**Background**

A consumer toy brand wants a caged mini quadcopter, sold as a set with a two-stick transmitter and a charging lead. It is for beginners aged eight and over, flying in living rooms. They crash often, so the craft must take knocks and be ready to fly again without being picked up. The brand has it made under contract, sells it under its own name and bears the returns. It also sells spare parts.

**Goals**

- Thrust at full throttle at least 1.5 times the craft's weight.
- At least 4 minutes of gentle flying per charge; recharged from a USB port within 90 minutes.
- Turned over on a hard, level floor, the craft rights itself.
- Propellers are kept off walls and curtains at the sides.
- The child can tell nose from tail in flight.
- Control of throttle, yaw, pitch and roll, a trim for each, a power switch and two extra function buttons.
- Radio range of 25 m indoors.
- Propellers change by hand, motors without soldering.

**Constraints**

- 100,000 sets a year.
- Craft within 150 x 150 x 110 mm and 50 g.
- Craft supply 3.7 V, 21 W at full power.
- Transmitter within 160 mm wide, 210 mm tall and 105 mm deep, sticks and antenna included. It stands unaided on a table and recovers from a 10° backward tilt.
- The transmitter runs on AA cells (IEC R6, up to 14.5 x 50.5 mm). Their compartment opens only with a tool and keeps its fastener (EN 62115).
- The craft survives a 2 m fall onto a hard floor, the transmitter 1 m.
- Indoor use, up to 40 °C, in damp or dry air.
- A cheap product: cost decides between solutions that work equally well.
- The maker is a general toy contractor with moulding, metal pressing, machining, printing, welding, sewing and assembly. It buys from the usual suppliers of electronics, motors, cells, wire goods, surface finishes, fasteners and packaging.

## Design

**What sizes the craft**

I plan for 42 g, inside the 50 g limit. Three cases matter:

- Hover: 42 / 4 = 10.5 g per rotor.
- A stalled rotor, when a propeller catches a curtain.
- A 2 m fall: 0.042 x 9.81 x 2 = 0.8 J into whichever corner lands first.

**Four rotors inside a square**

1. *Direct drive.* Each propeller is 56 mm across and sits on its motor's shaft, 44 mm from the centre. Neighbouring discs clear by 6 mm. The alternative is geared motors with larger propellers. The 150 mm limit would allow about 64 mm, and at equal power thrust grows with diameter to the power 2/3. That gains 9%, about 7 g in all, in return for four gear sets. Direct drive wins.

2. *Motor.* I buy 7 x 20 mm coreless motors.
   - At full throttle a propeller needs about 0.9 mNm at 27,000 rpm and lifts an estimated 19 g.
   - With 1.24 ohm in the circuit, stall current is 3.7 / 1.24 = 3 A. At 0.74 mNm/A that gives 2.2 mNm.
   - Total thrust is 4 x 19 = 76 g, or 1.8 times the weight.
   - The motor's own bushes carry the shaft.

3. *Propeller fit.* The 1 mm shaft presses into a 0.95 mm bore held to +0.02/−0.04 mm, so there is always 0.03 to 0.09 mm of interference. A propeller is meant to pull off by hand. Polypropylene (PP) blades bend rather than break.

**A cage that cannot rest upside down**

4. *Dome, not rings.* Four rings would guard the propellers, but an upturned craft would lie flat on them. I use four ribs that meet at an apex.

5. *Rib curve.* Each rib follows an ellipse of 91.3 mm half-width and 65.5 mm half-height, centred 30 mm above the floor.
   - The craft rolls on two neighbouring ribs. Seen from that side, their half-width is 91.3 / √2 = 64.6 mm, so the pair is nearly a circle.
   - The centre of mass, at about 19 mm, is below that circle's centre, so the craft keeps rolling towards its tray.
   - A circular rib of 90 mm radius would stand 120 mm high, over the limit.
   - A 50 mm dome would have a radius of 64.6² / 50 = 83 mm between ribs, with the centre of mass only 61 mm above the floor. It would stay upside down.
   - An apex button stands 1.75 mm above the ribs, to start the topple.

6. *Bracing.* Four 1 mm carbon rods join the corners just below propeller level. Blade tips pass 4 mm inside them.

**One frame for everything heavy**

7. *Frame.* Tray, arms and motor holders are one PA6 moulding, since separate arms would add joints where crashes load them. Thrust hardly stresses an arm. Counting only the 2.4 mm below the lead groove, 0.19 N x 18.6 mm / (3.7 x 2.4² / 6) is about 1 MPa. Falls decide, hence a tough nylon and gussets that carry each arm into the full 9.5 mm tray wall.

8. *Motor grip.* Nylon swells in damp air and softens when warm. Crush ribs therefore close to 6.8 mm around the lower 7 mm of the can, and two claws hook over its shoulder. At stall the ribs must hold 2.2 mNm / 3.5 mm = 0.6 N; their grip after damp heat is still to be measured.

9. *Cell and board.* The 250 mAh cell lies on the tray floor, with the board above it. A foam pad, squeezed from 3 to 2 mm, holds the cell behind two lips, and a pull tab draws it out. Full power is 4 x 1.4 A x 3.7 V = 21 W. Four motors starting together draw 12 A, so the cell plug is a 15 A type.

10. *Canopy.* It is 0.8 mm PP with two hooks and four locating pegs. Front propellers are orange and rear ones black; the lights are blue-white in front and red behind.

**A transmitter that stands up**

11. *Supply.* The electronics run at 3.3 V. Two AA cells start at 3.0 V and would need a step-up converter. Three fall to 3.3 V at 1.1 V a cell, which leaves nothing for the guard diode and regulator. Four give 6 V and need only a regulator. They lie across the back, low in the case.

12. *Controls.* Bought two-axis units give ±25° on each axis. Springs centre three axes and friction holds the throttle. All switches are on one board, so the controls need no wiring. Each trim key rocks over two 1.6 N switches.

13. *Stance.* The case leans back 18° on two heels that reach 41 mm behind the seam.

**Radio and wiring**

14. Both aerials are 31 mm wires, a quarter wave at 2.4 GHz. The transmitter's runs into the hollow stub. Motor leads drop through a slit in each holder, follow the arm's groove under the canopy and plug into the board.

**Making 100,000 sets**

- *Injection moulding* suits all the shaped plastic pieces.
  - Frame: parted along the arms' undersides. Holder windows widen by 3° a side so the mould faces shut without rubbing. The arm-tip screw holes are drilled in a jig.
  - Propellers: one mould per hand, run in two colours.
  - Case shells, door and controls: ABS. Bezels and shoulder buttons are chrome plated, with glue faces and sockets masked.
  - Lens and lower panel: SAN, gated from behind.
- *Stamping:* brass contacts, nickel plated. The springs are coiled from wire.
- *Die cutting:* foam pad and polycarbonate nameplate.
- *Circuit boards:* FR4, four layers in the craft and two in the transmitter.
- *Bought:* motors, flight cell, rods, stick units, switches, connectors, screws and the charging lead.

**Assembly and service**

1. Press in the motors. Screw down the tested board and plug in their leads.
2. Slide in the cell, snap on the canopy, plug in the cell and press on the propellers.
3. Glue rods and corner sockets into a square, screw it to the arm tips, then glue in the dome.
4. Glue the trim pieces to the front shell and drop in the keys. Lower the complete control board over its pilot pins and screw it down.
5. Fit the contacts to the rear shell, lay in the antenna, connect the battery plug and close the shells with four screws. Insert the AA cells, hook in the door and drive its screw.

A worn motor is unplugged and pushed up out of its holder with a pin through the lead hole beneath it.

**Check against the brief**

| Target | Verdict |
|---|---|
| Craft size, 150 x 150 x 110 mm | Met: 133 x 133 x 98.4 mm |
| Craft mass, 50 g | 42 g estimated; to be weighed |
| Thrust, 1.5 times weight | 1.8 estimated; to be tested |
| 3.7 V, 21 W | Not yet shown: the motors' 20.7 W rests on an estimated 1.4 A each, and the electronics add 0.15 W before the lights. To be measured; if over, the firmware must cap the throttle |
| Flight, 4 min | To be tested, and tight: hover draws up to 4 x 0.85 A, and 0.25 Ah / 3.4 A = 4.4 min to a flat cell. If it falls short, the cell and its pocket must grow |
| Charge, 90 min | To be tested: 250 mAh at 250 mA is 1 h plus the final taper |
| Self-righting, falls, damp and heat | To be tested |
| Side guarding | Met at flat walls: the corners touch first, and the rods lie 4 mm outside the blade tips. Curtains to be tested |
| Nose and tail | Met by colours and lights |
| Controls | Met: two sticks, four trims, slider, two buttons |
| Range, 25 m | To be tested |
| Spares | Motors met: they plug in. Propellers to be tested for pull-off force |
| Transmitter size, 160 x 210 x 105 mm | Met: 144 x 186 x 93 mm |
| 10° tilt | About 12° estimated; to be tested |
| AA cells, EN 62115 | Cells fit (14.5 mm at a 14.7 mm pitch; 50.5 mm leaves each spring 4 mm), captive screw provided; standard to be tested |
| Cost | Not costed: moulds, bought parts and assembly must be priced before release |

**Blades within a child's reach**

Fingers can reach the propellers from above and below, and the firmware stops all motors only after 0.1 s of stall current, when a blade has already struck. The pack and the first page of the instructions therefore carry a printed warning: "Keep fingers, hair and faces away from turning propellers."

A warning doesn't blunt a blade, and one need is still missed: before release the blades must be shown not to cut a dummy finger at full speed. At 27,000 rpm their tips run at 79 m/s. The test has to settle whether edges 0.55 mm thick are blunt enough for that, or must be thicker. The model's blades haven't yet had it.

Weak spots still open:

- A trim key pressed near its middle needs more force, because it tips on the far switch: up to 2 x 1.6 = 3.2 N. If children find that stiff, it needs lighter switches.
- The rear shell thins to about 0.8 mm beside the seam lip at the foot. If the 1 m fall cracks it, that wall must be thickened.
- I budgeted 303 g for craft, transmitter and AA cells; the pieces may add up to about 355 g. The budget must be corrected, and the transmitter's tilt worked out again with weighed pieces.

design.py (build123d, millimetres) builds the pieces and their assembly, and ends with product, the parts list, where each made piece names the folder of its shop programs. Its other words: bodies: what moves as one, the first standing still; joins: how the copies of a body hold; joints: a tree, each at 0 in the pose drawn; holds_by: the pair that keeps a setting, or hand, or load; followers: pushed along until they touch; cables: drawn only; order: each copy with the way it comes from, and how far; show: about six seconds of the product at work; set: formed after fitting; beside: lies by the product; yearly: how many are made in a year; spec: the ratings, loads, sizes and flows of such a product; turn: leaves its place by turning; drives: what moves each axis; balances: it walks, flies, swims or balances; tolerances: datums, sizes and fits that matter, by piece. Part 1 of 3:

FILE: design.py
"""Caged mini quadcopter with its two-stick transmitter."""

import math
from functools import cache

from build123d import *


ON_BASE = (Align.CENTER, Align.CENTER, Align.MIN)
HANGING = (Align.CENTER, Align.CENTER, Align.MAX)
SIDES = (1, -1)
SHUT_OFF = math.tan(math.radians(3))  # the lean of a window's edge, where one half of a mould shuts on the other

# ---- Craft: the nose points to -y ----
ARM_ANGLES = (-45, -135, 135, 45)  # front left, front right, rear right, rear left
BLADE_ANGLES = (61, 116, 29, 113)
CAGE_R = 90
MOTOR_R = 44
ROD_Z = 34.5

TRAY_PLAN = [(14.9, -15), (14.9, 6), (13.3, 20)]
TRAY_NOSE = -20.3
TRAY_H = 9.5
TRAY_WALL = 1
TRAY_FLOOR = 0.9
TRAY_DRAFT = 2
TRAY_BOSS_D = 2.8
NOSE_WINDOW = (6, 5.4, 8.4, 4)  # x, z, width, height
SIDE_WINDOWS = [(-4.3, 6.4), (4.5, 2.8)]  # y, length
SIDE_WINDOW_Z = 5
FLOOR_WINDOW = (4.8, -15.9, 5, 3)  # x, y, width, length; ahead of the cell, for the blue light

ARM_UNDERSIDE = [(16, 0.25), (31, 1.6), (44, 4), (54, 6.3), (66, 9.9), (76, 14.1), (84, 19.1), (89.2, 24.2), (91.6, 29)]
ARM_TOPSIDE = [(16, 4.2), (31, 5.5), (44, 7.8), (53, 9.7), (65, 13.1), (74.6, 16.9), (81.7, 21.3), (86.3, 25.5), (88.4, 29)]
ARM_W = 3.8  # at the floor; the flanks lean in by ARM_DRAFT
ARM_DRAFT = 0.8
GUSSET = [(33, 5), (41, 5), (41, 12.5), (39.5, 12)]
ROOT_GUSSET = [(17, 3), (25.4, 3), (25.4, 4.3), (21, TRAY_H), (17, TRAY_H)]  # carries an arm into the whole height of the tray's wall
GROOVE_W, GROOVE_DEPTH, GROOVE_END = 1.6, 1.5, 82  # takes the motor's leads
ARM_PEG_D, ARM_PEG_H = 2.9, 4.8

MOTOR_D, MOTOR_L = 7, 20
MOTOR_SHAFT_D, MOTOR_SHAFT_OUT = 1, 5
MOTOR_SEAT_Z = 10.5
MOTOR_TOP_Z = MOTOR_SEAT_Z + MOTOR_L
HOLDER_BORE = 6.95  # press fit on the 7 mm can of a 720 coreless motor, at the seat and over the tops of four crush ribs
HOLDER_GRIP_D, HOLDER_GRIP_L = 6.8, 7  # lower down the ribs stand further in, and keep the can from turning when the nylon is damp and warm
HOLDER_MOUTH, HOLDER_RIB_L = 7.55, 10
HOLDER_FOOT_D, HOLDER_NECK_D, HOLDER_TOP_D = 9.9, 9.2, 9  # wider at the foot, for draft
HOLDER_SLOT_W, HOLDER_SLOT_TOP = 3.2, 25  # a window widens from its top to its foot, for the mould's shut-off
HOLDER_BRIDGE = (3.1, 9.6)
CLAW_W, CLAW_CATCH = 1.5, 0.35  # over the can's shoulder
CLAW_TIP, CLAW_Z = MOTOR_D / 2 - CLAW_CATCH, MOTOR_TOP_Z + 0.1
LEAD_HOLE = (4.2, 2.6)  # the leads turn in it, and a worn motor is pushed out through it
LEAD_SLIT_W = 1.3  # down a holder's inner side: the leads drop through it with the motor, and the plug stays outside

PROP_Z = 35.2
PROP_HUB_D, PROP_HUB_BELOW, PROP_HUB_ABOVE = 3.8, 3.5, 2.6
PROP_BORE, PROP_BORE_DEPTH = 0.95, 4.1  # press fit on the 1 mm motor shaft
PROP_BORE_BAND = (-0.04, 0.02)  # the widest bore still grips
# radius, chord seen from above, blade angle, thickness
BLADE = [(1.2, 2.6, 24, 1.1), (4, 3.7, 22, 1), (7.5, 5.9, 19, 0.9), (11, 7.4, 15.5, 0.85), (15, 8, 12.5, 0.85), (19, 7.8, 10.5, 0.85),
         (22.5, 6.9, 9, 0.85), (25.3, 5.3, 8, 0.85), (27.1, 3.4, 7.5, 0.85), (28, 1.4, 7.5, 0.85)]
BLADE_EDGE = 0.55  # blunt enough to fill

SOCKET_D, SOCKET_END_D = 5.6, 5.1
SOCKET_FOOT_Z, SOCKET_TOP_Z = ARM_TOPSIDE[-1][1], 41
SPIGOT_L, SPIGOT_ROOT_D, SPIGOT_TIP_D = 11, 3.6, 2.4
SPIGOT_ANGLES = (135, -135)
ROD_D, ROD_HOLE_D, ROD_HOLE_MOUTH, ROD_HOLE_DEPTH = 1, 1.1, 1.4, 5  # the glued holes
ROD_L = 115
CORNER_SCREW_Z, CORNER_SCREW_SEAT = 31.5, 2.3

RIB_ELLIPSE = (91.3, 65.5)
RIB_CENTRE_Z = 30
RIB_W, RIB_T = 3.1, 2.3
RIB_FOOT_D, RIB_FOOT_H = 3.8, 7
RIB_PEG_D, RIB_PEG_L, RIB_PEG_FILLET = 3.2, 4.5, 0.28  # twice as strong as the rib
APEX_D, APEX_RIM_Z, APEX_TOP_Z = 14, 95.3, 98.4

# y, half width, height of the crown
CANOPY = [(-22.4, 2, 10.6), (-21.9, 4.8, 11.5), (-20.8, 7.6, 12.5), (-19, 10.3, 13.7), (-16.5, 12.4, 15), (-13.4, 13.6, 16.3), (-9.8, 14.1, 17.5),
          (-6, 14.25, 18.3), (-2, 14.3, 18.7), (2, 14.3, 18.85), (6, 14.25, 18.8), (10, 14.05, 18.6), (14, 13.6, 18.2), (18, 12.9, 17.6), (22.4, 11.6, 16.9)]
CANOPY_WALL = 0.8
CANOPY_FULLNESS = 2.8
WINDSCREEN = [(0, -19.6), (4, -19.2), (6.8, -18), (6.2, -12), (4.9, -6.4), (2.8, -7.6), (0, -7.8)]
WINDSCREEN_DEPTH = 0.5
# x, y, z, radius and depth of the flanks at each station
LAMP_FAIRING = [(4.7, -6.2, 17, 0.7, 0.5), (4.8, -2, 17.7, 0.95, 0.6), (4.9, 4, 17.7, 1.3, 0.7), (5.1, 10, 17.3, 1.7, 0.8), (5.3, 16, 16.6, 2.1, 1.2), (5.4, 22.5, 15.5, 2.6, 2.2)]
LAMP_POCKET = [(4.95, 6, 17.4, 1.3, 2), (5.1, 10, 17.15, 1.65, 2), (5.3, 16, 16.45, 2.05, 2), (5.4, 20.6, 15.75, 2.4, 2)]
SHOULDER_FAIRING = [(8.2, -17.6, 12.5, 0.7, 0.6), (9.5, -14, 13.9, 1.1, 1), (10.3, -9, 14.9, 1.4, 1.4), (10.6, -2, 15.45, 1.6, 1.6), (10.5, 6, 15.45, 1.8, 1.8), (9.7, 15.5, 14.8, 2.1, 2.4)]
CANOPY_PEGS = [(s * 12.3, y) for y in (-9.5, 8) for s in SIDES]
CANOPY_PEG_D, CANOPY_PEG_L, CANOPY_PEG_HOLE = 1.3, 3, 1.45  # a slip fit: the pegs only locate
HOOK_X, HOOK_W, HOOK_T, HOOK_BARB = 13.45, 3, 0.75, 0.65  # two hooks catch in the tray's side windows, and let go at a pull of the hand
HOOK_Y, HOOK_CATCH_Z = SIDE_WINDOWS[0][0], SIDE_WINDOW_Z + NOSE_WINDOW[3] / 2 + 0.1
HOOK_RAMP = 0.45  # height of a barb's sloping back

SCREW_D, SCREW_L, SCREW_HEAD_D, SCREW_HEAD_H = 1.4, 4, 2.3, 0.6
SCREW_PILOT, SCREW_CLEAR = 1.1, 1.5
FLIGHT_SCREWS = [(0, -16.6), *[(s * 10.5, y) for y in (1, 14) for s in SIDES]]
FLIGHT_PILOTS = [(0, -13.7), (9.8, 17.6)]  # two pegs locate the board
FLIGHT_PILOT_D, FLIGHT_PILOT_HOLE = 1.2, 1.3
FLIGHT_BOARD_PLAN = [(5.5, -19), (10.2, -15.6), (10.2, -8), (10.9, -7), (10.9, -1.8), (12, -0.6), (12, 2.6), (10.7, 4), (10.7, 6), (10.2, 7), (10.2, 11.2),
                     (11.9, 12.8), (11.9, 14.9), (10.9, 18.8), (8.6, 21.5)]
FLIGHT_BOARD_Z, FLIGHT_BOARD_T = 10.4, 0.8
FLIGHT_BOARD_TOP = FLIGHT_BOARD_Z + FLIGHT_BOARD_T
MOTOR_SOCKETS = [(6.6, -11.8, 90), (-6.6, -11.8, -90), (-6.6, 9.4, -90), (6.6, 9.4, 90)]  # x, y, turn
CELL_SOCKET = (0, 15.3)  # middle of its two pins
CELL_PINS = [(s, 0, 1.3) for s in SIDES]  # x, y and hole, for an A30 socket
CELL_TABS = [(s * 3.3, 4.4, 1, 2) for s in SIDES]  # x, y, width and length of its hold-down tabs
FLIGHT_AERIAL = (8.7, 5)
LIPO = (17, 31.5, 7.5)
PULL_TAB = (10, 12, 0.2)  # a loop of tape round the cell
POCKET_W, POCKET_L = LIPO[0] + 1.1, LIPO[1] + 1.3  # takes a cell that is 0.5 wider and 1 longer
POCKET_FRONT = -12.6
POCKET_TAIL = POCKET_FRONT + POCKET_L
LIPO_TAIL = POCKET_TAIL - 0.1
LIPO_Y = LIPO_TAIL - LIPO[1] / 2
POCKET_RAIL_H, STOP_T, STOP_POST_W = 3.3, 1, 4.4
CELL_LIP, CELL_LIP_X = 0.4, (5.5, 9)  # with room for a fingertip between the two
PAD, PAD_Y = (5, 22, 3), 7  # soft foam, squeezed to 2; it covers the socket's solder joints
CHARGER, CHARGER_PLUG = (17, 28, 8), (8, 14, 6)  # grips at both ends of the charging lead
USB_A = (12, 12, 4.5)  # the shell of a USB type A plug

# ---- Transmitter: x across, y up its face, z out of the face from the seam of the shells ----
TX_AT, TX_TURN, TX_LEAN = (-115.9, -45.9), 48, 18
SHELL_RIM = [(0, 3), (20, 3), (38, 3.4), (49, 4.6), (55, 9), (58, 16), (62.5, 31), (66, 48), (68.6, 66), (70.3, 85), (70.7, 104), (70.7, 120),
             (69.3, 129), (63, 134), (50, 136.3), (34, 137.8), (17, 138.6), (0, 138.8)]
SHELL_FLAT = [(0, 15), (16, 15), (30, 15.4), (37, 16.5), (40, 19.5), (41.3, 24), (43.5, 35), (46, 50), (48.5, 66), (50.5, 85), (51.5, 102), (51.5, 113),
              (50.5, 119), (47, 122), (40, 123.5), (28, 124.5), (14, 125), (0, 125)]
SHELL_ROUNDING = [(0, 0), (0.025, 0.22), (0.07, 0.44), (0.16, 0.64), (0.3, 0.8), (0.5, 0.915), (0.74, 0.977), (1, 1)]  # share of the way in, and up
SHELL_PATCHES = (0, 2, 5, 8, 11, 14, 17)  # the rim's points at which one patch of the skin ends
FRONT_H = 25
REAR_H, REAR_SLOPE = 30, 0.3
SHELL_WALL = 2.1
LIP_H, LIP_END = 1.5, 118
POD = ((10, 62), (42, 58), (60, 65), (80, 68), (80, 116), (45, 117.5), (22, 115.5), (15, 98), (11.5, 80))
REAR_POD = ((42, 62), (60, 65), (80, 68), (80, 116), (42, 117.5))
POD_POCKET = [(12.5, 64), (41, 60.5), (46, 62.5), (46, 112), (23.5, 112), (17.3, 97.3), (13.8, 80)]
POD_RISE, POD_POCKET_Z = 1.5, 23.8
SHOULDER = [(28, 125), (60, 121), (80, 120), (80, 150), (25, 150)]
SHOULDER_DROP = 1
SPINE = [(0, 83), (13.6, 96), (19.8, 139.3), (11, 142.6)]
SPINE_TOP, SPINE_RIDGE_Z, SPINE_ROOF = 141.2, 28.6, 7
GRIP_GROOVES = [(22, 45.5), (30.3, 47), (38.5, 48), (46.8, 49), (55, 50)]  # y, inner end
SIDE_GROOVES = [(y, 68.2) for y in (76, 84.5, 93, 101.5, 110)]
GRIP_GROOVE_W, GRIP_GROOVE_DEPTH = 3.6, 0.7
FOOT_X, FOOT_W, FOOT_Y = 30, 9, 1.3
HEEL_Z, HEEL_TIP = 41, 5  # with its cells in, it stands a tilt of 12 degrees backward

PANEL_FRAME = [(0, 9), (41.5, 10.5), (43, 56), (0, 50)]
PANEL = [(0, 12), (37.5, 13.3), (38.5, 51.5), (0, 45.5)]
PANEL_FRAME_Z, PANEL_SEAT_Z = 26.8, 25.6
PANEL_EDGE_T, PANEL_CROWN_T = 1.4, 2.2
PANEL_GATE, GATE_POCKET_D, GATE_POCKET_DEPTH = (0, 30), 5, 0.6  # the gate on the panel's back lies over a pocket in its seat
SHIELD = [(0, 95), (7.3, 102), (9.8, 119)]
FEATHERS, FEATHER_LEAN = [(1.5, 116, 4.5), (2.9, 112.6, 11.5), (4.4, 109.4, 18.5), (5.6, 105.5, 13)], 21  # x, y and length of the shield's slanting grooves
SHIELD_SEAT_Z, LAMP_Y, LIGHT_PIPE_D, LIGHT_PIPE_L = 26, 107, 3.6, 9
NAMEPLATE, NAMEPLATE_Y, NAMEPLATE_SEAT_Z = (20, 8.5, 0.5), 129.7, 28.6

STICK_X, STICK_Y, PIVOT_Z, STICK_SWING = 44.4, 90.4, 13, 25
STICK_DOME_R, STICK_DOME_WALL, STICK_L = 16, 1.2, 39
STICK_CROWN_Z = STICK_L - 6
LEVER_D, LEVER_FLATS, LEVER_L = 4, 3, 13  # the stick unit's lever
COLLAR_D, COLLAR_BORE, COLLAR_Z = 41.5, 35.4, 27
BEZEL_D, BEZEL_T, BEZEL_WINDOW = 39.4, 1.6, 22.8
LUG_R, LUG_D, LUG_PEG_D = 20.6, 5, 2
LUG_PEG_L, LUG_PEG_HOLE = 2, 2.4  # the spigot centres a bezel; its pegs only clock it, and lie in glue

KEYS = [(19.3, 82, 81), (-19.3, 82, 99), (37, 64.9, 7), (-37, 64.9, -7)]  # x, y, turn: two-way trims for pitch, throttle, roll and yaw
KEY, KEY_TOP_Z, KEY_GAP, KEY_TRAVEL = (14.4, 4), 27.1, 0.4, 0.25
KEY_PIVOT_Z, KEY_PIN_D, KEY_PIN_L = POD_POCKET_Z - 0.7, 2, 9  # a key rocks on two pins, in saddles behind the face
KEY_REACH, KEY_PLAY = 5.5, 0.15  # a foot under each end stands free of its switch, so that no tolerance holds one down
KEY_SWING = round(math.degrees(math.asin((KEY_PLAY + KEY_TRAVEL) / KEY_REACH)), 1)
TACT_W, TACT_H, TACT_BODY_H, TACT_BUTTON_D = 6, 13, 3.5, 3.5  # 6 x 6 tactile switch
SLIDER, SLIDER_Y, SLIDER_TRAVEL = (10, 20), 69, 4
SLIDER_FLANGE, SLIDER_FLANGE_Z = (13, 30, 1.2), FRONT_H - SHELL_WALL - 0.4  # behind the face
SLIDER_STEM = (5.4, 6.4)
SLIDE_LEVER, SLIDE_SWITCH_H = (3, 4, 4), 8
BUTTON_X, BUTTON_D, BUTTON_TOP_Y, BUTTON_FLANGE_Y = 49.3, 10, 137.4, 132.4
BUTTON_SWITCH_Y, BUTTON_SWITCH_REACH = 122, 8
SHELL_GATE_X = 8.6  # each shell's gate lies under the antenna's flange, which is relieved for its vestige
# radius, y
ANTENNA = [(7.5, 137.3), (7.5, 138.65), (5.5, 138.8), (5.5, 141.3), (6.3, 141.35), (6.5, 141.9), (10, 142), (10.4, 142.4), (10.2, 143.8), (6.6, 146), (5.7, 146.4), (5.7, 147),
           (6.2, 147.4), (6.1, 157.5), (4.9, 161.5), (4.5, 174.2), (4, 174.8), (4, 175.2), (4.45, 175.8), (4.45, 177.2), (4, 177.8), (4, 178.2), (4.4, 178.8), (4.3, 184)]
ANTENNA_TIP_Y, ANTENNA_BORE = 187.3, (6.8, 4.8)

MAIN_BOARD_PLAN = [(54, 57), (60, 63), (60, 118), (56, 126), (40, 126), (35, 120)]
MAIN_BOARD_Z, MAIN_BOARD_T = 4, 1.6
MAIN_BOARD_TOP = MAIN_BOARD_Z + MAIN_BOARD_T
PIVOT_H = PIVOT_Z - MAIN_BOARD_TOP
MAIN_SCREWS = [(s * x, y) for x, y in ((21, 67), (54, 65), (27, 113), (57, 115)) for s in SIDES]
MAIN_PILOTS = [(STICK_X, 112, 0), (-STICK_X, 112, 0.6)]  # x, y and play across: two pins find the board before the slider meets its slot
MAIN_PILOT_D, MAIN_PILOT_L = 2.4, 8.6
SHELL_SCREWS = [(s * x, y) for x, y in ((40, 28), (27, 126)) for s in SIDES]
TX_SCREW_D, TX_SCREW_L, TX_PILOT, TX_CLEAR, TX_BOSS_D = 2.2, 6.5, 1.75, 2.5, 4.4
TX_SCREW_HEAD = (4.2, 1.83)
POST_FLOOR = 1.6
BATTERY_SOCKET = (-10, 98)
MAIN_AERIAL = (9, 117)
# x, y and hole of each leg; a stick unit has the track of its fore-and-aft axis with the frame's legs, and the track of its sideways axis
STICK_PINS = ([*[(9, v, 1) for v in (-2.5, 0, 2.5)], *[(a * 7, b * 5.5, 1.4) for a in SIDES for b in SIDES]], [(v, 9, 1) for v in (-2.5, 0, 2.5)])
TACT_PINS = [(a * 3.25, b * 2.25, 1) for b in SIDES for a in SIDES]
ANGLED_TACT_PINS = [(-2.25, 1.5, 1), (2.25, 1.5, 1), (-3.5, -1, 1.3), (3.5, -1, 1.3)]
SLIDE_PINS = [(0, v, 1.6) for v in (-4.7, 0, 4.7)]
PAIR_PINS = [(1, 0, 0.75), (-1, 0, 0.75)]

AA_D, AA_L = 14.3, 50.3  # IEC R6
BAY_Y, CELL_PITCH, CELL_Z = 59.5, 14.7, 20.8  # four cells across the back
CELL_ROWS = [BAY_Y + (k - 1.5) * CELL_PITCH for k in range(4)]
CONTACT_T, CONTACT_W, CONTACT_H = 0.5, 10.4, 14.5  # the door shuts them in
TAG_W, TAG_L = 3.5, 6
TAG_BEND_Y, TAG_BEND_R, TAG_BEND = -1.45, 0.5, 60  # each contact's tag is bent over under the bay's floor
LINK_W = CELL_PITCH + CONTACT_W
CONTACT_PLAY, CONTACT_BARB = 0.2, 0.25
PIP_D, PIP_H = 2.2, 0.8  # meets a cell's plus pole, or centres a spring
TAG_HOLE_D, TAG_HOLE_Y = 1.3, -4.2
SPRING_D, SPRING_WIRE, SPRING_FITTED, SPRING_FREE = 4.8, 0.4, 4.2, 8.2
CONTACT_X = (AA_L + SPRING_FITTED + PIP_H) / 2
CONTACT_BACK = CONTACT_X + CONTACT_T + 0.05
BAY_FLOOR_Z, BAY_WALL = CELL_Z - AA_D / 2 - 0.05, 1.6
BAY_R = BAY_WALL / 2  # in the bay's corners; it runs on behind the contacts, which bear on ribs
BAY = (2 * (CONTACT_BACK + BAY_R + 0.1), 4 * CELL_PITCH + 0.2)
PIP_Y = CELL_Z - BAY_FLOOR_Z
DOOR, DOOR_Y, DOOR_T = (61, 69), 63, 1.6
DOOR_SCREW_Y, DOOR_TONGUE_X = 92.4, 16
DOOR_HOOK_Z, DOOR_WELL_D, DOOR_WELL_DEPTH = REAR_H - SHELL_WALL - 0.25, 4.8, 1.9
DOOR_SCREW_L, DOOR_SCREW_NECK, DOOR_HOLE = 8, (1.5, 3.5), 1.85  # the thread is driven through the door once, and then keeps the screw in it
SCOOP_W, SCOOP_L, SCOOP_DEPTH = 12, 5, 2.6  # lets a fingernail under the door's edge


def whole(half):
    """Both sides of an outline that is given for x >= 0."""
    return [*half, *[(-x, y) for x, y in reversed(half) if x]]


def flipped(points, side):
    return [(side * x, y) for x, y in points[::side]]


def paired(solids):
    return [*solids, *[solid.mirror(Plane.YZ) for solid in solids]]


def post(x, y, z0, z1, d0, d1):
    return Solid.make_cone(d0 / 2, d1 / 2, z1 - z0, Plane((x, y, z0)))


def outline(points, radius=0, grow=0):
    """A face from its corners, grown all round and with the corners rounded."""
    face = Face(Wire.make_polygon(points))
    if grow:
        face = Face(face.outer_wire().offset_2d(grow, kind=Kind.INTERSECTION))
    if face.normal_at().Z < 0:
        face = -face
    return face.fillet_2d(radius, face.vertices()) if radius else face


def drafted(face, z0, z1, draft=1.0):
    """The face at z0, drawn out to z1 and narrowing on the way."""
    return Solid.extrude_taper(face.moved(Location((0, 0, z0))), (0, 0, z1 - z0), draft) if z1 > z0 else \
        drafted(face, -z0, -z1, draft).mirror(Plane.XY)


def stepped(points, levels):
    """An outline that moves in or out from level to level; levels: (z, grown by)."""
    corners = [Vector(p) for p in points]
    normals = [(b - a).normalized().cross(Vector(0, 0, 1)) for a, b in zip(corners, corners[1:] + corners[:1])]
    mitres = [(normals[k - 1] + n) / (1 + normals[k - 1].dot(n)) for k, n in enumerate(normals)]
    return Solid.make_loft([Wire.make_polygon([p + m * grow + Vector(0, 0, z) for p, m in zip(corners, mitres)]) for z, grow in levels], ruled=True)


def turned(points):
    """A solid of revolution about z from (radius, z) corners."""
    return Solid.revolve(Face(Wire.make_polygon([(r, 0, z) for r, z in points])), 360, Axis.Z)


def block(x, y, z):
    return Solid.make_box(x[1] - x[0], y[1] - y[0], z[1] - z[0], Plane((x[0], y[0], z[0])))


def wedge(*levels):
    """A block through two or more rectangles (x0, x1, y0, y1, z)."""
    return Solid.make_loft([Wire.make_polygon([(a, c, z), (b, c, z), (b, d, z), (a, d, z)]) for a, b, c, d, z in levels], ruled=True)


# ---- Craft pieces ----

def tray_outline(inset=0):
    side = [(x - inset, y) for x, y in TRAY_PLAN]
    side[0] = (side[0][0], side[0][1] + 0.7 * inset)
    side[-1] = (side[-1][0], side[-1][1] + 2 * inset)  # the cell bay is open at the tail
    with BuildSketch() as plan:
        with BuildLine():
            Polyline(whole(side))
            ThreePointArc(flipped(side, -1)[-1], (0, TRAY_NOSE + inset), side[0])
        make_face()
    face = plan.face()
    return face if face.normal_at().Z > 0 else -face


def holder_slot(side):
    """The window in one flank of a motor holder; it runs out at the foot, for the mould's blade."""
    def level(z):
        lean = (HOLDER_SLOT_TOP - z) * SHUT_OFF
        back = CLAW_TIP - 0.05 - (CLAW_Z - max(z, MOTOR_SEAT_Z)) * SHUT_OFF - max(0, MOTOR_SEAT_Z - z) * math.tan(math.radians(0.6))  # plain draft under the seat
        return MOTOR_R - HOLDER_SLOT_W / 2 - lean, MOTOR_R + HOLDER_SLOT_W / 2 + lean, *sorted((side * back, side * (6 + lean))), z
    return wedge(level(2), level(MOTOR_SEAT_Z), level(HOLDER_SLOT_TOP))


def claw_channel(side):
    """Runs on from a holder's window to the underside of its claw."""
    def level(z, draft):
        lean = (CLAW_Z - z) * SHUT_OFF
        return MOTOR_R - CLAW_W / 2 - 0.1 - lean, MOTOR_R + CLAW_W / 2 + 0.1 + lean, *sorted((side * (CLAW_TIP - 0.05 - lean), side * (3.85 + draft))), z
    return wedge(level(HOLDER_SLOT_TOP - 0.5, 0.09), level(CLAW_Z, 0))


def lead_slit():
    """Opens a holder toward the tray, from the arm's groove to the top, where it flares."""
    w, foot = LEAD_SLIT_W / 2, ARM_TOPSIDE[2][1] - GROOVE_DEPTH - 0.7
    levels = ((w, foot), (w + 0.22, MOTOR_TOP_Z - 0.8), (w + 0.6, MOTOR_TOP_Z), (w + 0.62, MOTOR_TOP_Z + 2))
    return Solid.make_loft([Wire.make_polygon([(MOTOR_R - 5.4, -y, z), (MOTOR_R, -y, z), (MOTOR_R, y, z), (MOTOR_R - 5.4, y, z)]) for y, z in levels], ruled=True)


def lead_groove():
    """The channel along the top of an arm, which climbs the root's gusset and crosses the tray's rim."""
    floor = [(r, z - GROOVE_DEPTH) for r, z in ARM_TOPSIDE]
    (inner, _), _, (toe, toe_z), (knee, _), _ = ROOT_GUSSET
    with BuildPart() as groove:
        with BuildSketch(Plane.XZ):
            with BuildLine():
                Spline(floor)
                Polyline(floor[-1], (floor[0][0], floor[-1][1]), floor[0])
            make_face()
            Polygon((inner - 2, 0), (toe + 1, 0), (toe + 1, toe_z - 2.3), (knee - 0.5, TRAY_H - 1.2), (inner - 2, TRAY_H - 1.2), align=None, mode=Mode.SUBTRACT)
        extrude(amount=2, both=True)
        add(wedge((10, GROOVE_END, -GROOVE_W / 2, GROOVE_W / 2, 2), (10, GROOVE_END + 3, -GROOVE_W / 2 - 0.22, GROOVE_W / 2 + 0.22, 24)), mode=Mode.INTERSECT)
        with Locations((MOTOR_R, 0, 0)):
            Cone(HOLDER_FOOT_D / 2 + 0.15, HOLDER_TOP_D / 2 + 0.1, MOTOR_TOP_Z, align=ON_BASE, mode=Mode.SUBTRACT)
    return groove.part


def holder_bore():
    """The room for a motor and its leads: drafted, but for the crush ribs."""
    r, grip = HOLDER_BORE / 2, HOLDER_GRIP_D / 2
    with BuildPart() as bore:
        add(turned([(0, MOTOR_SEAT_Z), (r, MOTOR_SEAT_Z), (HOLDER_MOUTH / 2, MOTOR_TOP_Z + 1.5), (0, MOTOR_TOP_Z + 1.5)]), rotation=(0, 0, 90))
        with BuildSketch(Plane.XY.offset(MOTOR_SEAT_Z)):
            RectangleRounded(*LEAD_HOLE, 1.2)
        extrude(amount=-MOTOR_SEAT_Z, taper=1)
        with PolarLocations(0, 4, 45):
            add(Solid.make_loft([Wire.make_polygon([(crest, 0, MOTOR_SEAT_Z + up), *[(crest + 0.6, s * 0.55, MOTOR_SEAT_Z + up) for s in SIDES]]) for crest, up in
                                 ((grip, -0.5), (grip, HOLDER_GRIP_L), (r, HOLDER_RIB_L), (r + 0.3, HOLDER_RIB_L + 1.5))], ruled=True), mode=Mode.SUBTRACT)
    return bore.part


def arm():
    """One arm along +x, with its motor holder and the peg for a corner socket."""
    lean = SOCKET_FOOT_Z * math.tan(math.radians(ARM_DRAFT))
    with BuildPart() as holder:
        with Locations((MOTOR_R, 0, 0)):
            add(turned([(0, 1), (HOLDER_FOOT_D / 2, 1), (HOLDER_NECK_D / 2, HOLDER_SLOT_TOP), (HOLDER_TOP_D / 2, MOTOR_TOP_Z), (0, MOTOR_TOP_Z)]))
        with BuildSketch(Plane.XZ):
            Polygon((36, -1), (52, -1), (52, 5.9), (36, 2.6), align=None)
        extrude(amount=6, both=True, mode=Mode.SUBTRACT)
        add(drafted(Face.make_rect(*HOLDER_BRIDGE, Plane((MOTOR_R, 0, 0))), HOLDER_SLOT_TOP, MOTOR_TOP_Z + 0.8))
        add(drafted(Face.make_rect(HOLDER_TOP_D / 2 - 0.15, 1.5, Plane((MOTOR_R + HOLDER_TOP_D / 4 - 0.075, 0, 0))), MOTOR_TOP_Z - 1, MOTOR_TOP_Z + 1.4))  # a lug that guides the can in
    with BuildPart() as part:
        with BuildSketch(Plane.XZ):
            with BuildLine():
                Spline(ARM_UNDERSIDE)
                Spline(ARM_TOPSIDE)
                Line(ARM_UNDERSIDE[0], ARM_TOPSIDE[0])
                Line(ARM_UNDERSIDE[-1], ARM_TOPSIDE[-1])
            make_face()
        extrude(amount=ARM_W, both=True)
        flanks = wedge((10, 100, -ARM_W / 2, ARM_W / 2, 0), (10, 100, lean - ARM_W / 2, ARM_W / 2 - lean, SOCKET_FOOT_Z))
        add(flanks, mode=Mode.INTERSECT)
        fillet([e for e in part.edges().sort_by(SortBy.LENGTH)[-3:] if abs((e @ 0.5).Y) > 1], 0.5)
        with BuildPart():
            with BuildSketch(Plane.XZ):
                Polygon(*GUSSET, align=None)
                Polygon(*ROOT_GUSSET, align=None)
            extrude(amount=ARM_W, both=True)
            add(flanks, mode=Mode.INTERSECT)
        add(holder.part)
        with Locations((CAGE_R, 0, SOCKET_FOOT_Z)):
            add(turned([(0, 0), (ARM_PEG_D / 2, 0), (ARM_PEG_D / 2 - 0.05, ARM_PEG_H - 0.3), (ARM_PEG_D / 2 - 0.35, ARM_PEG_H), (0, ARM_PEG_H)]))
        with Locations((MOTOR_R, 0, 0)):
            add(holder_bore(), mode=Mode.SUBTRACT)
        with BuildSketch(Plane.YZ.offset(MOTOR_R)):
            Polygon((CLAW_TIP, CLAW_Z), (4.5, CLAW_Z), (4.45, MOTOR_TOP_Z + 1.4), (3.8, MOTOR_TOP_Z + 1.4), (CLAW_TIP, MOTOR_TOP_Z + 0.5), align=None)
            mirror(about=Plane.YZ)
        extrude(amount=CLAW_W / 2, both=True)
        add([*map(holder_slot, SIDES), *map(claw_channel, SIDES), lead_slit()], mode=Mode.SUBTRACT)
    return part.part


def nose_windows(reach=6):
    x, z, w, h = NOSE_WINDOW
    with BuildPart() as windows:
        with BuildSketch(Plane.XZ.offset(-TRAY_NOSE - 4.6)):
            with Locations((x, z), (-x, z)):
                RectangleRounded(w, h, 1.3)
        extrude(amount=reach)
    return windows.part


def side_windows(side, reach=4):
    with BuildPart() as windows:
        with BuildSketch(Plane.YZ.offset(side * 12.6)):
            for y, length in SIDE_WINDOWS:
                with Locations((y, SIDE_WINDOW_Z)):
                    RectangleRounded(length, NOSE_WINDOW[3], 1)
        extrude(amount=side * reach)
    return windows.part


def rib(x, y, top):
    """A drafted rib on the tray's floor."""
    lean = (top - 0.5) * math.tan(math.radians(0.6))
    return wedge((x[0] - lean, x[1] + lean, y[0] - lean, y[1] + lean, 0.5), (*x, *y, top))


def cell_pocket():
    """Rails beside the cell and a broad stop in front of it. The posts and the tail walls carry the board under its plugs."""
    side, front, rear, mouth = POCKET_W / 2 + 0.05, POCKET_FRONT - 0.1, FLIGHT_SCREWS[-1][1], POCKET_TAIL - 1.2
    with BuildPart() as post:
        add(rib((-STOP_POST_W / 2, STOP_POST_W / 2), (front - 2, front), FLIGHT_BOARD_Z))
        fillet(post.edges().filter_by(lambda e: e.length > 5).group_by(Axis.Y)[-1], 0.8)
    with BuildPart() as pocket:
        add([post.part, rib((-side - 0.5, side + 0.5), (front - STOP_T, front + 0.06), POCKET_RAIL_H)])
        add(paired([rib((side, side + 0.9), (front - 0.5, rear), POCKET_RAIL_H - 0.2), rib((side - 1.6, side + 1), (front - STOP_T - 0.1, front - 0.02), FLIGHT_BOARD_Z),
                    rib((side + 0.06, side + 1.5), (rear, mouth), FLIGHT_BOARD_Z)]))
        add(paired([turned([(0, 0.5), (0.82, 0.5), (0.72, FLIGHT_BOARD_Z), (0, FLIGHT_BOARD_Z)]).moved(Location((side + 0.78, mouth, 0)))]))  # rounded, to lead the cell in
    return pocket.part


@cache
def frame_moulding():
    bay = drafted(tray_outline(TRAY_WALL + 0.3), TRAY_H + 0.1, TRAY_FLOOR, 0.6)
    (_, nose), (boss_x, middle), *_, (_, rear) = FLIGHT_SCREWS
    with BuildPart() as frame:
        add(drafted(tray_outline(), 0, TRAY_H, TRAY_DRAFT))
        with PolarLocations(0, 4, 45):
            add(arm())
        add(bay, mode=Mode.SUBTRACT)
        for places, top in ((FLIGHT_SCREWS, FLIGHT_BOARD_Z), (CANOPY_PEGS, TRAY_H)):
            with Locations(*[(x, y, 0.5) for x, y in places]):
                Cone(TRAY_BOSS_D / 2 + 0.1, TRAY_BOSS_D / 2, top - 0.5, align=ON_BASE)
        # webs tie the bosses to the wall, and box in the roots of the rear arms
        add([rib((-0.5, 0.5), (TRAY_NOSE + 0.9, POCKET_FRONT - 1), TRAY_H - 0.4), *paired([rib((boss_x, 13.9), (middle - 0.5, middle + 0.5), TRAY_H - 0.4)]),
             *paired([rib((boss_x - 0.5, 13.1), (rear - 1.2, rear + 0.6), TRAY_H - 1.5), rib((POCKET_W / 2 + 0.3, 13.5), (rear - 3.6, rear - 2.6), TRAY_H - 1.5)])])
        add(cell_pocket())
        with Locations(*[(x, y, FLIGHT_BOARD_Z) for x, y in FLIGHT_PILOTS]):
            add(turned([(0, 0), (FLIGHT_PILOT_D / 2, 0), (FLIGHT_PILOT_D / 2 - 0.01, FLIGHT_BOARD_T), (0.35, FLIGHT_BOARD_T + 0.5), (0, FLIGHT_BOARD_T + 0.5)]))
        with BuildSketch(*[Plane.YZ.offset(x) for x in (CELL_LIP_X[0], -CELL_LIP_X[1])]):  # the cell rides over these lips, against its foam pad
            tail, top = POCKET_TAIL, TRAY_FLOOR + CELL_LIP
            Polygon((tail - 1, 0), (tail + 2.1, 0), (tail + 2.1, TRAY_FLOOR - 0.15), (tail + 0.7, top), (tail + CELL_LIP / 2, top), (tail, TRAY_FLOOR), (tail - 1, TRAY_FLOOR), align=None)
        extrude(amount=CELL_LIP_X[1] - CELL_LIP_X[0])
        with PolarLocations(0, 4, 45):
            add(lead_groove(), mode=Mode.SUBTRACT)
            add(wedge((20.4, 25, -0.75, 0.75, -0.5), (20.6, 21.4, -0.65, 0.65, 6)), mode=Mode.SUBTRACT)  # cores each root from below
        with BuildSketch():
            x, y, w, length = FLOOR_WINDOW
            with Locations((x, y), (-x, y)):
                RectangleRounded(w, length, 1.2)
            with Locations((0, POCKET_TAIL + 0.8)):  # finger notch, under the cell's taped end
                RectangleRounded(2 * CELL_LIP_X[0] - 0.6, 6, 2)
        extrude(amount=TRAY_FLOOR + 0.1, mode=Mode.SUBTRACT)
        add([nose_windows(), side_windows(1), side_windows(-1)], mode=Mode.SUBTRACT)
        for places, d, top in ((FLIGHT_SCREWS, SCREW_PILOT, FLIGHT_BOARD_Z), (CANOPY_PEGS, CANOPY_PEG_HOLE, TRAY_H)):
            with Locations(*[(x, y, top) for x, y in places]):
                CounterSinkHole(d / 2, d / 2 + 0.15, 4.5)
    return frame.part


@cache
def make_frame():
    with BuildPart() as frame:
        add(frame_moulding())
        with PolarLocations(CAGE_R, 4, 45), Locations(Location((0, 0, CORNER_SCREW_Z), (0, 90, 0))):
            Cylinder(SCREW_PILOT / 2, ARM_PEG_D + 1, mode=Mode.SUBTRACT)
    return frame.part


def rib_peg():
    """Hangs from z = 0; its root runs out into the rib's foot by a radius."""
    r, blend = RIB_PEG_D / 2, RIB_PEG_FILLET
    with BuildPart() as peg:
        with BuildSketch(Plane.XZ):
            with BuildLine():
                Polyline((r, -2 * blend), (r - 0.04, 0.3 - RIB_PEG_L), (r - 0.3, -RIB_PEG_L), (0, -RIB_PEG_L), (0, 0), (r + blend, 0))
                TangentArc((r, -2 * blend), (r + blend, 0), tangent=(0.02, 1))
            make_face()
        revolve(axis=Axis.Z)
    return peg.part


@cache
def make_dome():
    a, b = RIB_ELLIPSE
    path = Edge.make_ellipse(a, b, Plane.XZ.shift_origin((0, 0, 0)), start_angle=7, end_angle=87).moved(Location((0, 0, RIB_CENTRE_Z)))
    with BuildPart() as rib:
        with BuildSketch(Plane(path @ 0, x_dir=(0, 1, 0), z_dir=path % 0)):
            Ellipse(RIB_W / 2, RIB_T / 2)
        sweep(path=path)
        split(bisect_by=Plane.XY.offset(SOCKET_TOP_Z))
        neck_z = SOCKET_TOP_Z + RIB_FOOT_H
        neck_x = a * math.sqrt(1 - ((neck_z - RIB_CENTRE_Z) / b) ** 2)
        add(Solid.make_loft([Wire.make_circle(RIB_FOOT_D / 2, Plane((CAGE_R, 0, SOCKET_TOP_Z))), Wire.make_circle(RIB_T / 2 - 0.25, Plane((neck_x, 0, neck_z)))]))
        with Locations((CAGE_R, 0, SOCKET_TOP_Z)):
            add(rib_peg())
    r = APEX_D / 2
    with BuildPart() as dome:
        with BuildSketch(Plane.XZ):
            with BuildLine():
                ThreePointArc((r - 1.3, APEX_RIM_Z - 1.3), (r, APEX_RIM_Z), (r - 1.3, APEX_RIM_Z + 1.3))
                RadiusArc((r - 1.3, APEX_RIM_Z + 1.3), (1, APEX_TOP_Z), -10)
                Polyline((1, APEX_TOP_Z), (0, APEX_TOP_Z), (0, APEX_TOP_Z - 2.2), (2, APEX_TOP_Z - 2.4), (r - 3, APEX_RIM_Z - 1.3), (r - 1.3, APEX_RIM_Z - 1.3))
            make_face()
        revolve(axis=Axis.Z)
        with PolarLocations(0, 4):
            add(rib.part)
    return dome.part


def spigot_place(angle, r=0):
    """Its z runs along a bracing rod, from the socket's axis."""
    return Rot(0, 0, angle) * Location((r, 0, 0), (0, 90, 0))


@cache
def socket_moulding():
    """Origin at rod level; +x points out of the cage."""
    low, high = SOCKET_FOOT_Z - ROD_Z, SOCKET_TOP_Z - ROD_Z
    with BuildPart() as socket:
        add(turned([(0, low), (SOCKET_END_D / 2 + 0.1, low), (SOCKET_D / 2, -1), (SOCKET_D / 2, 1), (SOCKET_END_D / 2, high), (0, high)]))
        fillet(socket.edges().group_by(Axis.Z)[-1], 0.45)
        fillet(socket.edges().group_by(Axis.Z)[0], 0.4)
        with Locations(*[spigot_place(a, 1) for a in SPIGOT_ANGLES]):
            Cone(SPIGOT_ROOT_D / 2, SPIGOT_TIP_D / 2, SPIGOT_L - 1, align=ON_BASE, rotation=(0, 0, 40))
        with Locations((0, 0, high)):
            CounterSinkHole(RIB_PEG_D / 2 + 0.04, RIB_PEG_D / 2 + RIB_PEG_FILLET, RIB_PEG_L + 0.3, 50)
        with Locations(Location((0, 0, low), (180, 0, 0))):
            CounterSinkHole(ARM_PEG_D / 2 + 0.1, ARM_PEG_D / 2 + 0.25, ARM_PEG_H + 0.2)
        add(wedge((-1.93, 0, -0.6, 0.6, low), (-1.88, 0, -0.55, 0.55, CORNER_SCREW_Z - ROD_Z + 0.7)), mode=Mode.SUBTRACT)  # clears the screw's point
        with Locations(Location((SOCKET_D / 2, 0, CORNER_SCREW_Z - ROD_Z), (0, 90, 0))):
            CounterBoreHole(SCREW_CLEAR / 2, SCREW_HEAD_D / 2 + 0.1, SOCKET_D / 2 - CORNER_SCREW_SEAT, SOCKET_D / 2)
    return socket.part


@cache
def make_corner_socket():
    with BuildPart() as socket:
        add(socket_moulding())
        with Locations(*[spigot_place(a, SPIGOT_L) for a in SPIGOT_ANGLES]):
            CounterSinkHole(ROD_HOLE_D / 2, ROD_HOLE_MOUTH / 2, ROD_HOLE_DEPTH, 90)
    return socket.part


@cache
def make_rod():
    with BuildPart() as rod:
        Cylinder(ROD_D / 2, ROD_L)
    return rod.part


def blade_section(r, chord, angle, thickness, hand):
    """Flat underneath and arched on top, thickest a third of the way behind the leading edge."""
    rise = math.tan(math.radians(angle))
    at = lambda u, up: Vector(r, hand * u * chord, u * chord * rise + up - BLADE_EDGE / 2)
    back = Edge.make_spline([at(0.5, BLADE_EDGE), at(0.15, thickness), at(-0.2, 0.25 * BLADE_EDGE + 0.75 * thickness), at(-0.5, BLADE_EDGE)], parameters=[0, 1, 2, 3])
    return Wire([back, *Wire.make_polygon([at(-0.5, BLADE_EDGE), at(-0.5, 0), at(0.5, 0), at(0.5, BLADE_EDGE)], close=False).edges()])


def propeller(hand):
    """hand 1 lifts when it turns anticlockwise, seen from above."""
    r = PROP_HUB_D / 2
    with BuildPart() as prop:
        with BuildSketch(Plane.XZ):
            with BuildLine():
                Polyline((0, PROP_HUB_ABOVE), (0, -PROP_HUB_BELOW), (r - 0.35, -PROP_HUB_BELOW), (r, -1), (r, 1.2))
                RadiusArc((r, 1.2), (0.6, PROP_HUB_ABOVE), -1.5)
                Line((0.6, PROP_HUB_ABOVE), (0, PROP_HUB_ABOVE))
            make_face()
        revolve(axis=Axis.Z)
        with PolarLocations(0, 2):
            add(Solid.make_loft([blade_section(*row, hand) for row in BLADE]))
        with Locations(Location((0, 0, -PROP_HUB_BELOW), (180, 0, 0))):
            CounterSinkHole(PROP_BORE / 2, PROP_BORE / 2 + 0.2, PROP_BORE_DEPTH)
    return prop.part


@cache
def make_propeller_cw():
    return propeller(-1)


@cache
def make_propeller_ccw():
    return propeller(1)


def canopy_section(y, half, top):
    """An arch on the tray's rim; its feet run on below the rim, where it is trimmed."""
    turns = [math.radians(a) for a in (0, 4, 15, 33, 55, 76)]
    power = 2 / CANOPY_FULLNESS
    foot = TRAY_H - 1
    side = [(half * math.cos(t) ** power * (1 - 0.04 * math.sin(t) ** power), foot + (top - foot) * math.sin(t) ** power) for t in turns]
    points = [Vector(x, y, z) for x, z in whole([*side, (0, top)])]
    return Wire([Edge.make_spline(points, parameters=list(range(len(points)))), Edge.make_line(points[-1], points[0])])


@cache
def canopy_body(wall=0):
    rows = CANOPY
    if wall:
        rows = [(y + wall * max(0, -y - 10) / 11, half - wall * (1 if y > -18 else 0.7), top - wall * (1 if y > -18 else 0.6)) for y, half, top in CANOPY]
        rows[-1] = (rows[-1][0] + 0.5, rows[-1][1] - 0.1, rows[-1][2] - 0.1)
    return Solid.make_loft([canopy_section(*row) for row in rows])


def fairing(stations, side, wall=0):
    """A tapered ridge along the canopy, round on top, whose flanks spread into the skin."""
    sections = []
    for x, y, z, r, skirt in stations:
        at = lambda u, v: Vector(side * x + u, y, z + v)
        r, foot = r - wall, r - wall + 0.08 * skirt
        crest = Edge.make_three_point_arc(at(r, 0.1 * r), at(0, r), at(-r, 0.1 * r))
        sections.append(Wire([crest, *Wire.make_polygon([at(-r, 0.1 * r), at(-foot, -skirt), at(foot, -skirt), at(r, 0.1 * r)], close=False).edges()]))
    return Solid.make_loft(sections)


@cache
def make_canopy():
    outer, room = canopy_body(), canopy_body(CANOPY_WALL)
    sunk = Location((0, 0, -WINDSCREEN_DEPTH))
    pane = drafted(outline(whole(WINDSCREEN), 0.4), TRAY_H + 1, 22, 0) - outer.moved(sunk)
    pane_back = drafted(outline(whole(WINDSCREEN), 0.9, 0.7), TRAY_H + 0.5, 22, 0) - room.moved(sunk)
    feet = [SlotCenterToCenter(3, 2).face().moved(Location((x + math.copysign(1.5, x), y))) for x, y in CANOPY_PEGS]  # each runs out into the wall
    posts = Compound([drafted(foot, TRAY_H, TRAY_H + 8, -0.7) for foot in feet]) & canopy_body(CANOPY_WALL / 2)
    tail = CANOPY[-1][0]
    with BuildPart() as canopy:
        add(outer)
        add([fairing(stations, s) for stations in (LAMP_FAIRING, SHOULDER_FAIRING) for s in SIDES])
        add(pane, mode=Mode.SUBTRACT)
        add(room - pane_back, mode=Mode.SUBTRACT)
        add([fairing(LAMP_POCKET, s, CANOPY_WALL) for s in SIDES], mode=Mode.SUBTRACT)
        add(wedge((-20, 20, -30, tail - 0.1, TRAY_H), (-20, 20, -30, tail - 0.9, TRAY_H + 12)), mode=Mode.INTERSECT)
        add(posts)
        with BuildSketch(Plane.XZ.offset(-HOOK_Y)):
            back, barb, point = HOOK_X - HOOK_T, HOOK_X + HOOK_BARB, HOOK_CATCH_Z - 2
            Polygon((back, point), (HOOK_X - 0.05, point), (barb, HOOK_CATCH_Z - HOOK_RAMP - 0.3), (barb, HOOK_CATCH_Z - HOOK_RAMP), (HOOK_X, HOOK_CATCH_Z), (HOOK_X, TRAY_H),
                    (HOOK_X + 0.2, TRAY_H), (HOOK_X - 0.4, TRAY_H + 3.7), (back - 0.1, TRAY_H + 3.7), align=None)
            mirror(about=Plane.YZ)
        extrude(amount=HOOK_W / 2, both=True)
        with Locations(*[(x, y, TRAY_H) for x, y in CANOPY_PEGS]):
            add(turned([(0, -CANOPY_PEG_L), (CANOPY_PEG_D / 2 - 0.25, -CANOPY_PEG_L), (CANOPY_PEG_D / 2, 0.4 - CANOPY_PEG_L), (CANOPY_PEG_D / 2, 0), (0, 0)]))
    return canopy.part


@cache
def make_flight_board():
    with BuildPart() as board:
        with BuildSketch():
            add(outline(whole(FLIGHT_BOARD_PLAN), 0.8))
            with Locations(*FLIGHT_SCREWS):
                Circle(SCREW_CLEAR / 2, mode=Mode.SUBTRACT)
            with Locations(*FLIGHT_PILOTS):
                Circle(FLIGHT_PILOT_HOLE / 2, mode=Mode.SUBTRACT)
            for x, y, d in CELL_PINS:
                with Locations((CELL_SOCKET[0] + x, CELL_SOCKET[1] + y)):
                    Circle(d / 2, mode=Mode.SUBTRACT)
        extrude(amount=FLIGHT_BOARD_T)
    return board.part


@cache
def make_cell_pad():
    with BuildPart() as pad:
        with BuildSketch():
            RectangleRounded(*PAD[:2], 1)
        extrude(amount=PAD[2])
    return pad.part


# ---- Transmitter pieces ----

def rim_points(grow):
    rim = [Vector(p) for p in whole(SHELL_RIM)]
    return [p + (rim[(k + 1) % len(rim)] - rim[k - 1]).normalized().cross(Vector(0, 0, 1)) * grow for k, p in enumerate(rim)]

def ring(points):
    """A closed smooth curve, paced like the rim so that all levels of a shell line up."""
    rim = rim_points(0)
    pace = [0]
    for a, b in zip(rim, rim[1:] + rim[:1]):
        pace.append(pace[-1] + (b - a).length ** 0.7)
    ways = [(points[(k + 1) % len(points)] - points[k - 1]) / (pace[k + 1] - (pace[k - 1] if k else pace[-2] - pace[-1])) for k in range(len(points))]
    breaks = [*SHELL_PATCHES, *[len(points) - k for k in SHELL_PATCHES[-2::-1]]]
    points, ways = points + points[:1], ways + ways[:1]
    return Wire([Edge.make_spline(points[a:b + 1], [ways[a], ways[b]], parameters=pace[a:b + 1], scale=False) for a, b in zip(breaks, breaks[1:])])


def rake(slope, y, z):
    """How far a shell's lower end has drawn back at z from the seam."""
    return slope * z * max(0, 1 - y / 45)


def seam_step(grow, depth):
    """What lies inside the rim, to a depth behind the seam; along the foot it leans with the rear shell's wall."""
    return Solid.make_loft([ring([p + Vector(0, rake(REAR_SLOPE, y, z), z) for p, (_, y) in zip(rim_points(grow), whole(SHELL_RIM))]) for z in (0, depth)], ruled=True)


@cache
def shell_body(height, grow=0, slope=0):
    """The rounded form of a shell, grown or shrunk all round; slope rakes its lower end so that it leans back on its feet."""
    levels = []
    for way_in, way_up in SHELL_ROUNDING:
        z = way_up * (height + grow)
        levels.append(ring([p + (Vector(q) - p) * way_in + Vector(0, rake(slope, y, way_up * height), z)
                            for p, q, (_, y) in zip(rim_points(grow), whole(SHELL_FLAT), whole(SHELL_RIM))]))
    return Solid.make_loft(levels)


def groove_tool(y, x):
    """A finger groove's outline from x outward, widening away from the seam."""
    return drafted(outline([(x - 0.3, y - GRIP_GROOVE_W / 2), (80, y - GRIP_GROOVE_W / 2), (80, y + GRIP_GROOVE_W / 2), (x - 0.3, y + GRIP_GROOVE_W / 2)], 1.7, 0.3), 34, 2.6)


def spine(ridge, inset=0):
    """The raised keel that carries the antenna, the nameplate and the shield."""
    top, tip = SPINE_TOP - inset, SPINE[0][1]
    with BuildPart() as keel:
        with BuildSketch(Plane.YZ):
            Polygon((tip, 0), (top, 0), (top - 1.2, ridge), (tip + 12, ridge), (tip, ridge - 4.6), align=None)
            fillet(vertices().group_by(Axis.Y)[-1].sort_by(Axis.X)[-1], 6 - inset)
        extrude(amount=25, both=True)
        add(stepped(whole(SPINE), [(-0.1, -inset), (ridge - 5, -inset - 1.2), (ridge + 1, -inset - (1.6 if inset else 3.4))]), mode=Mode.INTERSECT)
        if not inset:
            with BuildSketch(Plane.XZ):
                fall = 25 * math.tan(math.radians(SPINE_ROOF))
                Polygon((-25, -1), (25, -1), (25, ridge - fall - 0.05), (0, ridge - 0.05), (-25, ridge - fall - 0.05), align=None)
            extrude(amount=-150, mode=Mode.INTERSECT)
    return keel.part


@cache
def shell_skin(height, slope, pod_plan):
    """What both shells share outside: stick pods that wrap round the flanks, dropped shoulders and finger grooves."""
    body = lambda grow: shell_body(height, grow, slope)
    pod = body(POD_RISE) & stepped(pod_plan, [(0, 0.9), (height - 0.6, 0.4), (height + 2, -1.8)])
    pod -= Compound([groove_tool(y, x) for y, x in SIDE_GROOVES]) - body(POD_RISE - GRIP_GROOVE_DEPTH)
    hollows = [drafted(outline(SHOULDER, 2), height + 2, -1, 1) - body(-SHOULDER_DROP),
               *(Compound([groove_tool(y, x) for y, x in GRIP_GROOVES]) - body(-GRIP_GROOVE_DEPTH)).solids()]
    with BuildPart() as skin:
        add(body(0))
        add(paired(hollows), mode=Mode.SUBTRACT)
        add(paired([pod]))
    return skin.part


def seam_openings():
    """Half of each lies in either shell: the antenna's neck and the shoulder buttons."""
    along_y = lambda x, y, r, h: Solid.make_cylinder(r, h, Plane((x, y, 0), x_dir=(0, 0, -1), z_dir=(0, 1, 0)))
    return [along_y(0, 135, ANTENNA[2][0] + 0.1, 10), *[along_y(s * BUTTON_X, 130, BUTTON_D / 2 + 0.35, 10) for s in SIDES]]


def pilot_hole(x, y, z):
    return turned([(0, 0), (TX_PILOT / 2 + 0.3, 0), (TX_PILOT / 2, 0.3), (TX_PILOT / 2 - 0.13, 19 - z), (0, 19 - z)]).moved(Location((x, y, z)))


def lug_places(side):
    return [(side * STICK_X + LUG_R * math.cos(a), STICK_Y + LUG_R * math.sin(a)) for a in map(math.radians, (45, 135, 225, 315))]


def key_outline(x, y, turn, grow=0):
    face = Face.make_rect(KEY[0] + 2 * grow, KEY[1] + 2 * grow)
    return face.fillet_2d(0.5 + grow / 2, face.vertices()).moved(Location((x, y, 0), turn))


def key_saddles():
    """Two lugs behind the face, for the pins of a trim key."""
    inner, outer = KEY[1] / 2 + 1.2, KEY_PIN_L / 2
    lug = wedge((-2.7, 2.7, inner + 0.05, outer, KEY_PIVOT_Z - 2.4), (-2.8, 2.8, inner, outer + 0.1, POD_POCKET_Z + 0.3))
    return [lug, lug.mirror(Plane.XZ)]


def saddle_notch():
    """Open toward the board, and flared so that the key drops in."""
    r, z = KEY_PIN_D / 2 + 0.1, KEY_PIVOT_Z
    with BuildPart() as notch:
        with BuildSketch(Plane.XZ):
            with BuildLine():
                ThreePointArc((r, z + 0.1), (0, z + r), (-r, z + 0.1))
                Polyline((-r, z + 0.1), (-r - 0.03, z - 1.6), (-r - 0.6, z - 2.5), (r + 0.6, z - 2.5), (r + 0.03, z - 1.6), (r, z + 0.1))
            make_face()
        extrude(amount=KEY_PIN_L, both=True)
        add(drafted(Face.make_rect(8, KEY_PIN_L + 0.6), z - 2.5, z + 2), mode=Mode.INTERSECT)
    return notch.part


def board_pilot(x, y):
    r, tip = MAIN_PILOT_D / 2, MAIN_BOARD_TOP - MAIN_PILOT_L
    return turned([(0, tip), (0.5, tip), (r - 0.08, tip + 1.2), (r, MAIN_BOARD_TOP + 0.3), (r + 0.4, MAIN_BOARD_TOP + 1), (r + 0.65, FRONT_H - 0.9), (0, FRONT_H - 0.9)]).moved(Location((x, y, 0)))


def slider_slot(grow=0):
    face = Face.make_rect(SLIDER[0] + 0.7 + 2 * grow, SLIDER[1] + SLIDER_TRAVEL + 1 + 2 * grow, Plane((0, SLIDER_Y + SLIDER_TRAVEL / 2, 0)))
    return face.fillet_2d(2.7 + grow, face.vertices())


@cache
def make_front_shell():
    plate = lambda grow: Face.make_rect(NAMEPLATE[0] + 2 * grow, NAMEPLATE[1] + 2 * grow, Plane((0, NAMEPLATE_Y, 0)))
    bosses = [(x, y, MAIN_BOARD_TOP) for x, y in MAIN_SCREWS] + [(x, y, 0) for x, y in SHELL_SCREWS]
    posts = Compound([post(x, y, z, FRONT_H - 0.9, TX_BOSS_D, TX_BOSS_D + 0.5) for x, y, z in bosses if x > 0]) & shell_body(FRONT_H, -0.8)
    lip = (seam_step(-1.05, LIP_H).mirror(Plane.XY) - Solid.extrude(Face(ring(rim_points(-2))), (0, 0, -LIP_H))) & block((-80, 80), (0, LIP_END), (-5, 5))
    left, right = FOOT_X - FOOT_W / 2, FOOT_X + FOOT_W / 2
    keys = [Location((x, y, 0), turn) for x, y, turn in KEYS]
    with BuildPart() as shell:
        add(shell_skin(FRONT_H, 0, POD))
        add([spine(SPINE_RIDGE_Z), drafted(plate(1.6), 23, NAMEPLATE_SEAT_Z + 0.5, 4), drafted(outline(whole(PANEL_FRAME), 3, 1.4), 12, PANEL_FRAME_Z, 7)])
        add(paired([post(STICK_X, STICK_Y, 16, COLLAR_Z, COLLAR_D + 2.4, COLLAR_D - 1.2), *[post(x, y, 18, COLLAR_Z, LUG_D + 0.6, LUG_D - 0.2) for x, y in lug_places(1)],
                    wedge((left, right, FOOT_Y, 4.5, 0), (left + 0.2, right - 0.2, FOOT_Y + 0.2, 4.5, 6))]))
        # hollowed, and cored behind everything that stands proud
        add(shell_body(FRONT_H, -SHELL_WALL), mode=Mode.SUBTRACT)
        add([spine(SHIELD_SEAT_Z - 1.5, SHELL_WALL), drafted(plate(-0.6), 20, NAMEPLATE_SEAT_Z - 2.2), drafted(outline(whole(PANEL_FRAME), 2, -2.2), 10, PANEL_SEAT_Z - 1.8, 2),
             *paired([drafted(outline(POD_POCKET, 1), 20, POD_POCKET_Z)]), *[drafted(key_outline(*key, 1.5), 20, POD_POCKET_Z) for key in KEYS]], mode=Mode.SUBTRACT)
        add([*paired(posts.solids()), lip, *[board_pilot(x, y) for x, y, _ in MAIN_PILOTS]])
        with Locations(*keys):
            add(key_saddles())
            add(saddle_notch(), mode=Mode.SUBTRACT)
        add([pilot_hole(*boss) for boss in bosses], mode=Mode.SUBTRACT)
        # seats and openings
        add([drafted(outline(whole(PANEL), 2.6, 0.15), PANEL_SEAT_Z, 30, 0), drafted(outline(whole(SHIELD), 0.5, 0.15), SHIELD_SEAT_Z, 30, 0),
             drafted(plate(0.15), NAMEPLATE_SEAT_Z, 30, 0), post(*PANEL_GATE, PANEL_SEAT_Z - GATE_POCKET_DEPTH, PANEL_SEAT_Z, GATE_POCKET_D, GATE_POCKET_D + 2)], mode=Mode.SUBTRACT)
        with BuildSketch(Plane.XY.offset(15)):
            add([slider_slot(), *[key_outline(*key, KEY_GAP) for key in KEYS]])
            with Locations((0, LAMP_Y)):
                Circle(LIGHT_PIPE_D / 2 + 0.1)
        extrude(amount=15, mode=Mode.SUBTRACT)
        for mouth, z in [(slider_slot(0.7), FRONT_H - SHELL_WALL), *[(key_outline(*key, KEY_GAP + 0.5), POD_POCKET_Z) for key in KEYS]]:  # lead-ins
            add(drafted(mouth, z - 0.1, z + 1.3, 30), mode=Mode.SUBTRACT)
        add([*paired([post(STICK_X, STICK_Y, 12, COLLAR_Z, COLLAR_BORE + 1.2, COLLAR_BORE)]), *seam_openings()], mode=Mode.SUBTRACT)
        with Locations(*[(x, y, COLLAR_Z) for s in SIDES for x, y in lug_places(s)]):
            CounterSinkHole(LUG_PEG_HOLE / 2, LUG_PEG_HOLE / 2 + 0.25, LUG_PEG_L + 0.2)
    return shell.part


def contact_places():
    """side, middle y and width of each cell contact, seen from behind."""
    return [(1, CELL_ROWS[0], CONTACT_W), (1, CELL_ROWS[3], CONTACT_W), (1, BAY_Y, LINK_W), (-1, BAY_Y - CELL_PITCH, LINK_W), (-1, BAY_Y + CELL_PITCH, LINK_W)]


def tongue_window(x):
    """Lets a tongue of the door hook under the back wall."""
    def level(z):
        lean = (top - z) * SHUT_OFF
        return x - 4.25 - lean, x + 4.25 + lean, edge - 2.8 - lean, edge + 1.9 + lean, z
    edge, top = DOOR_Y - DOOR[1] / 2, REAR_H - SHELL_WALL
    return wedge(level(-1), level(top))
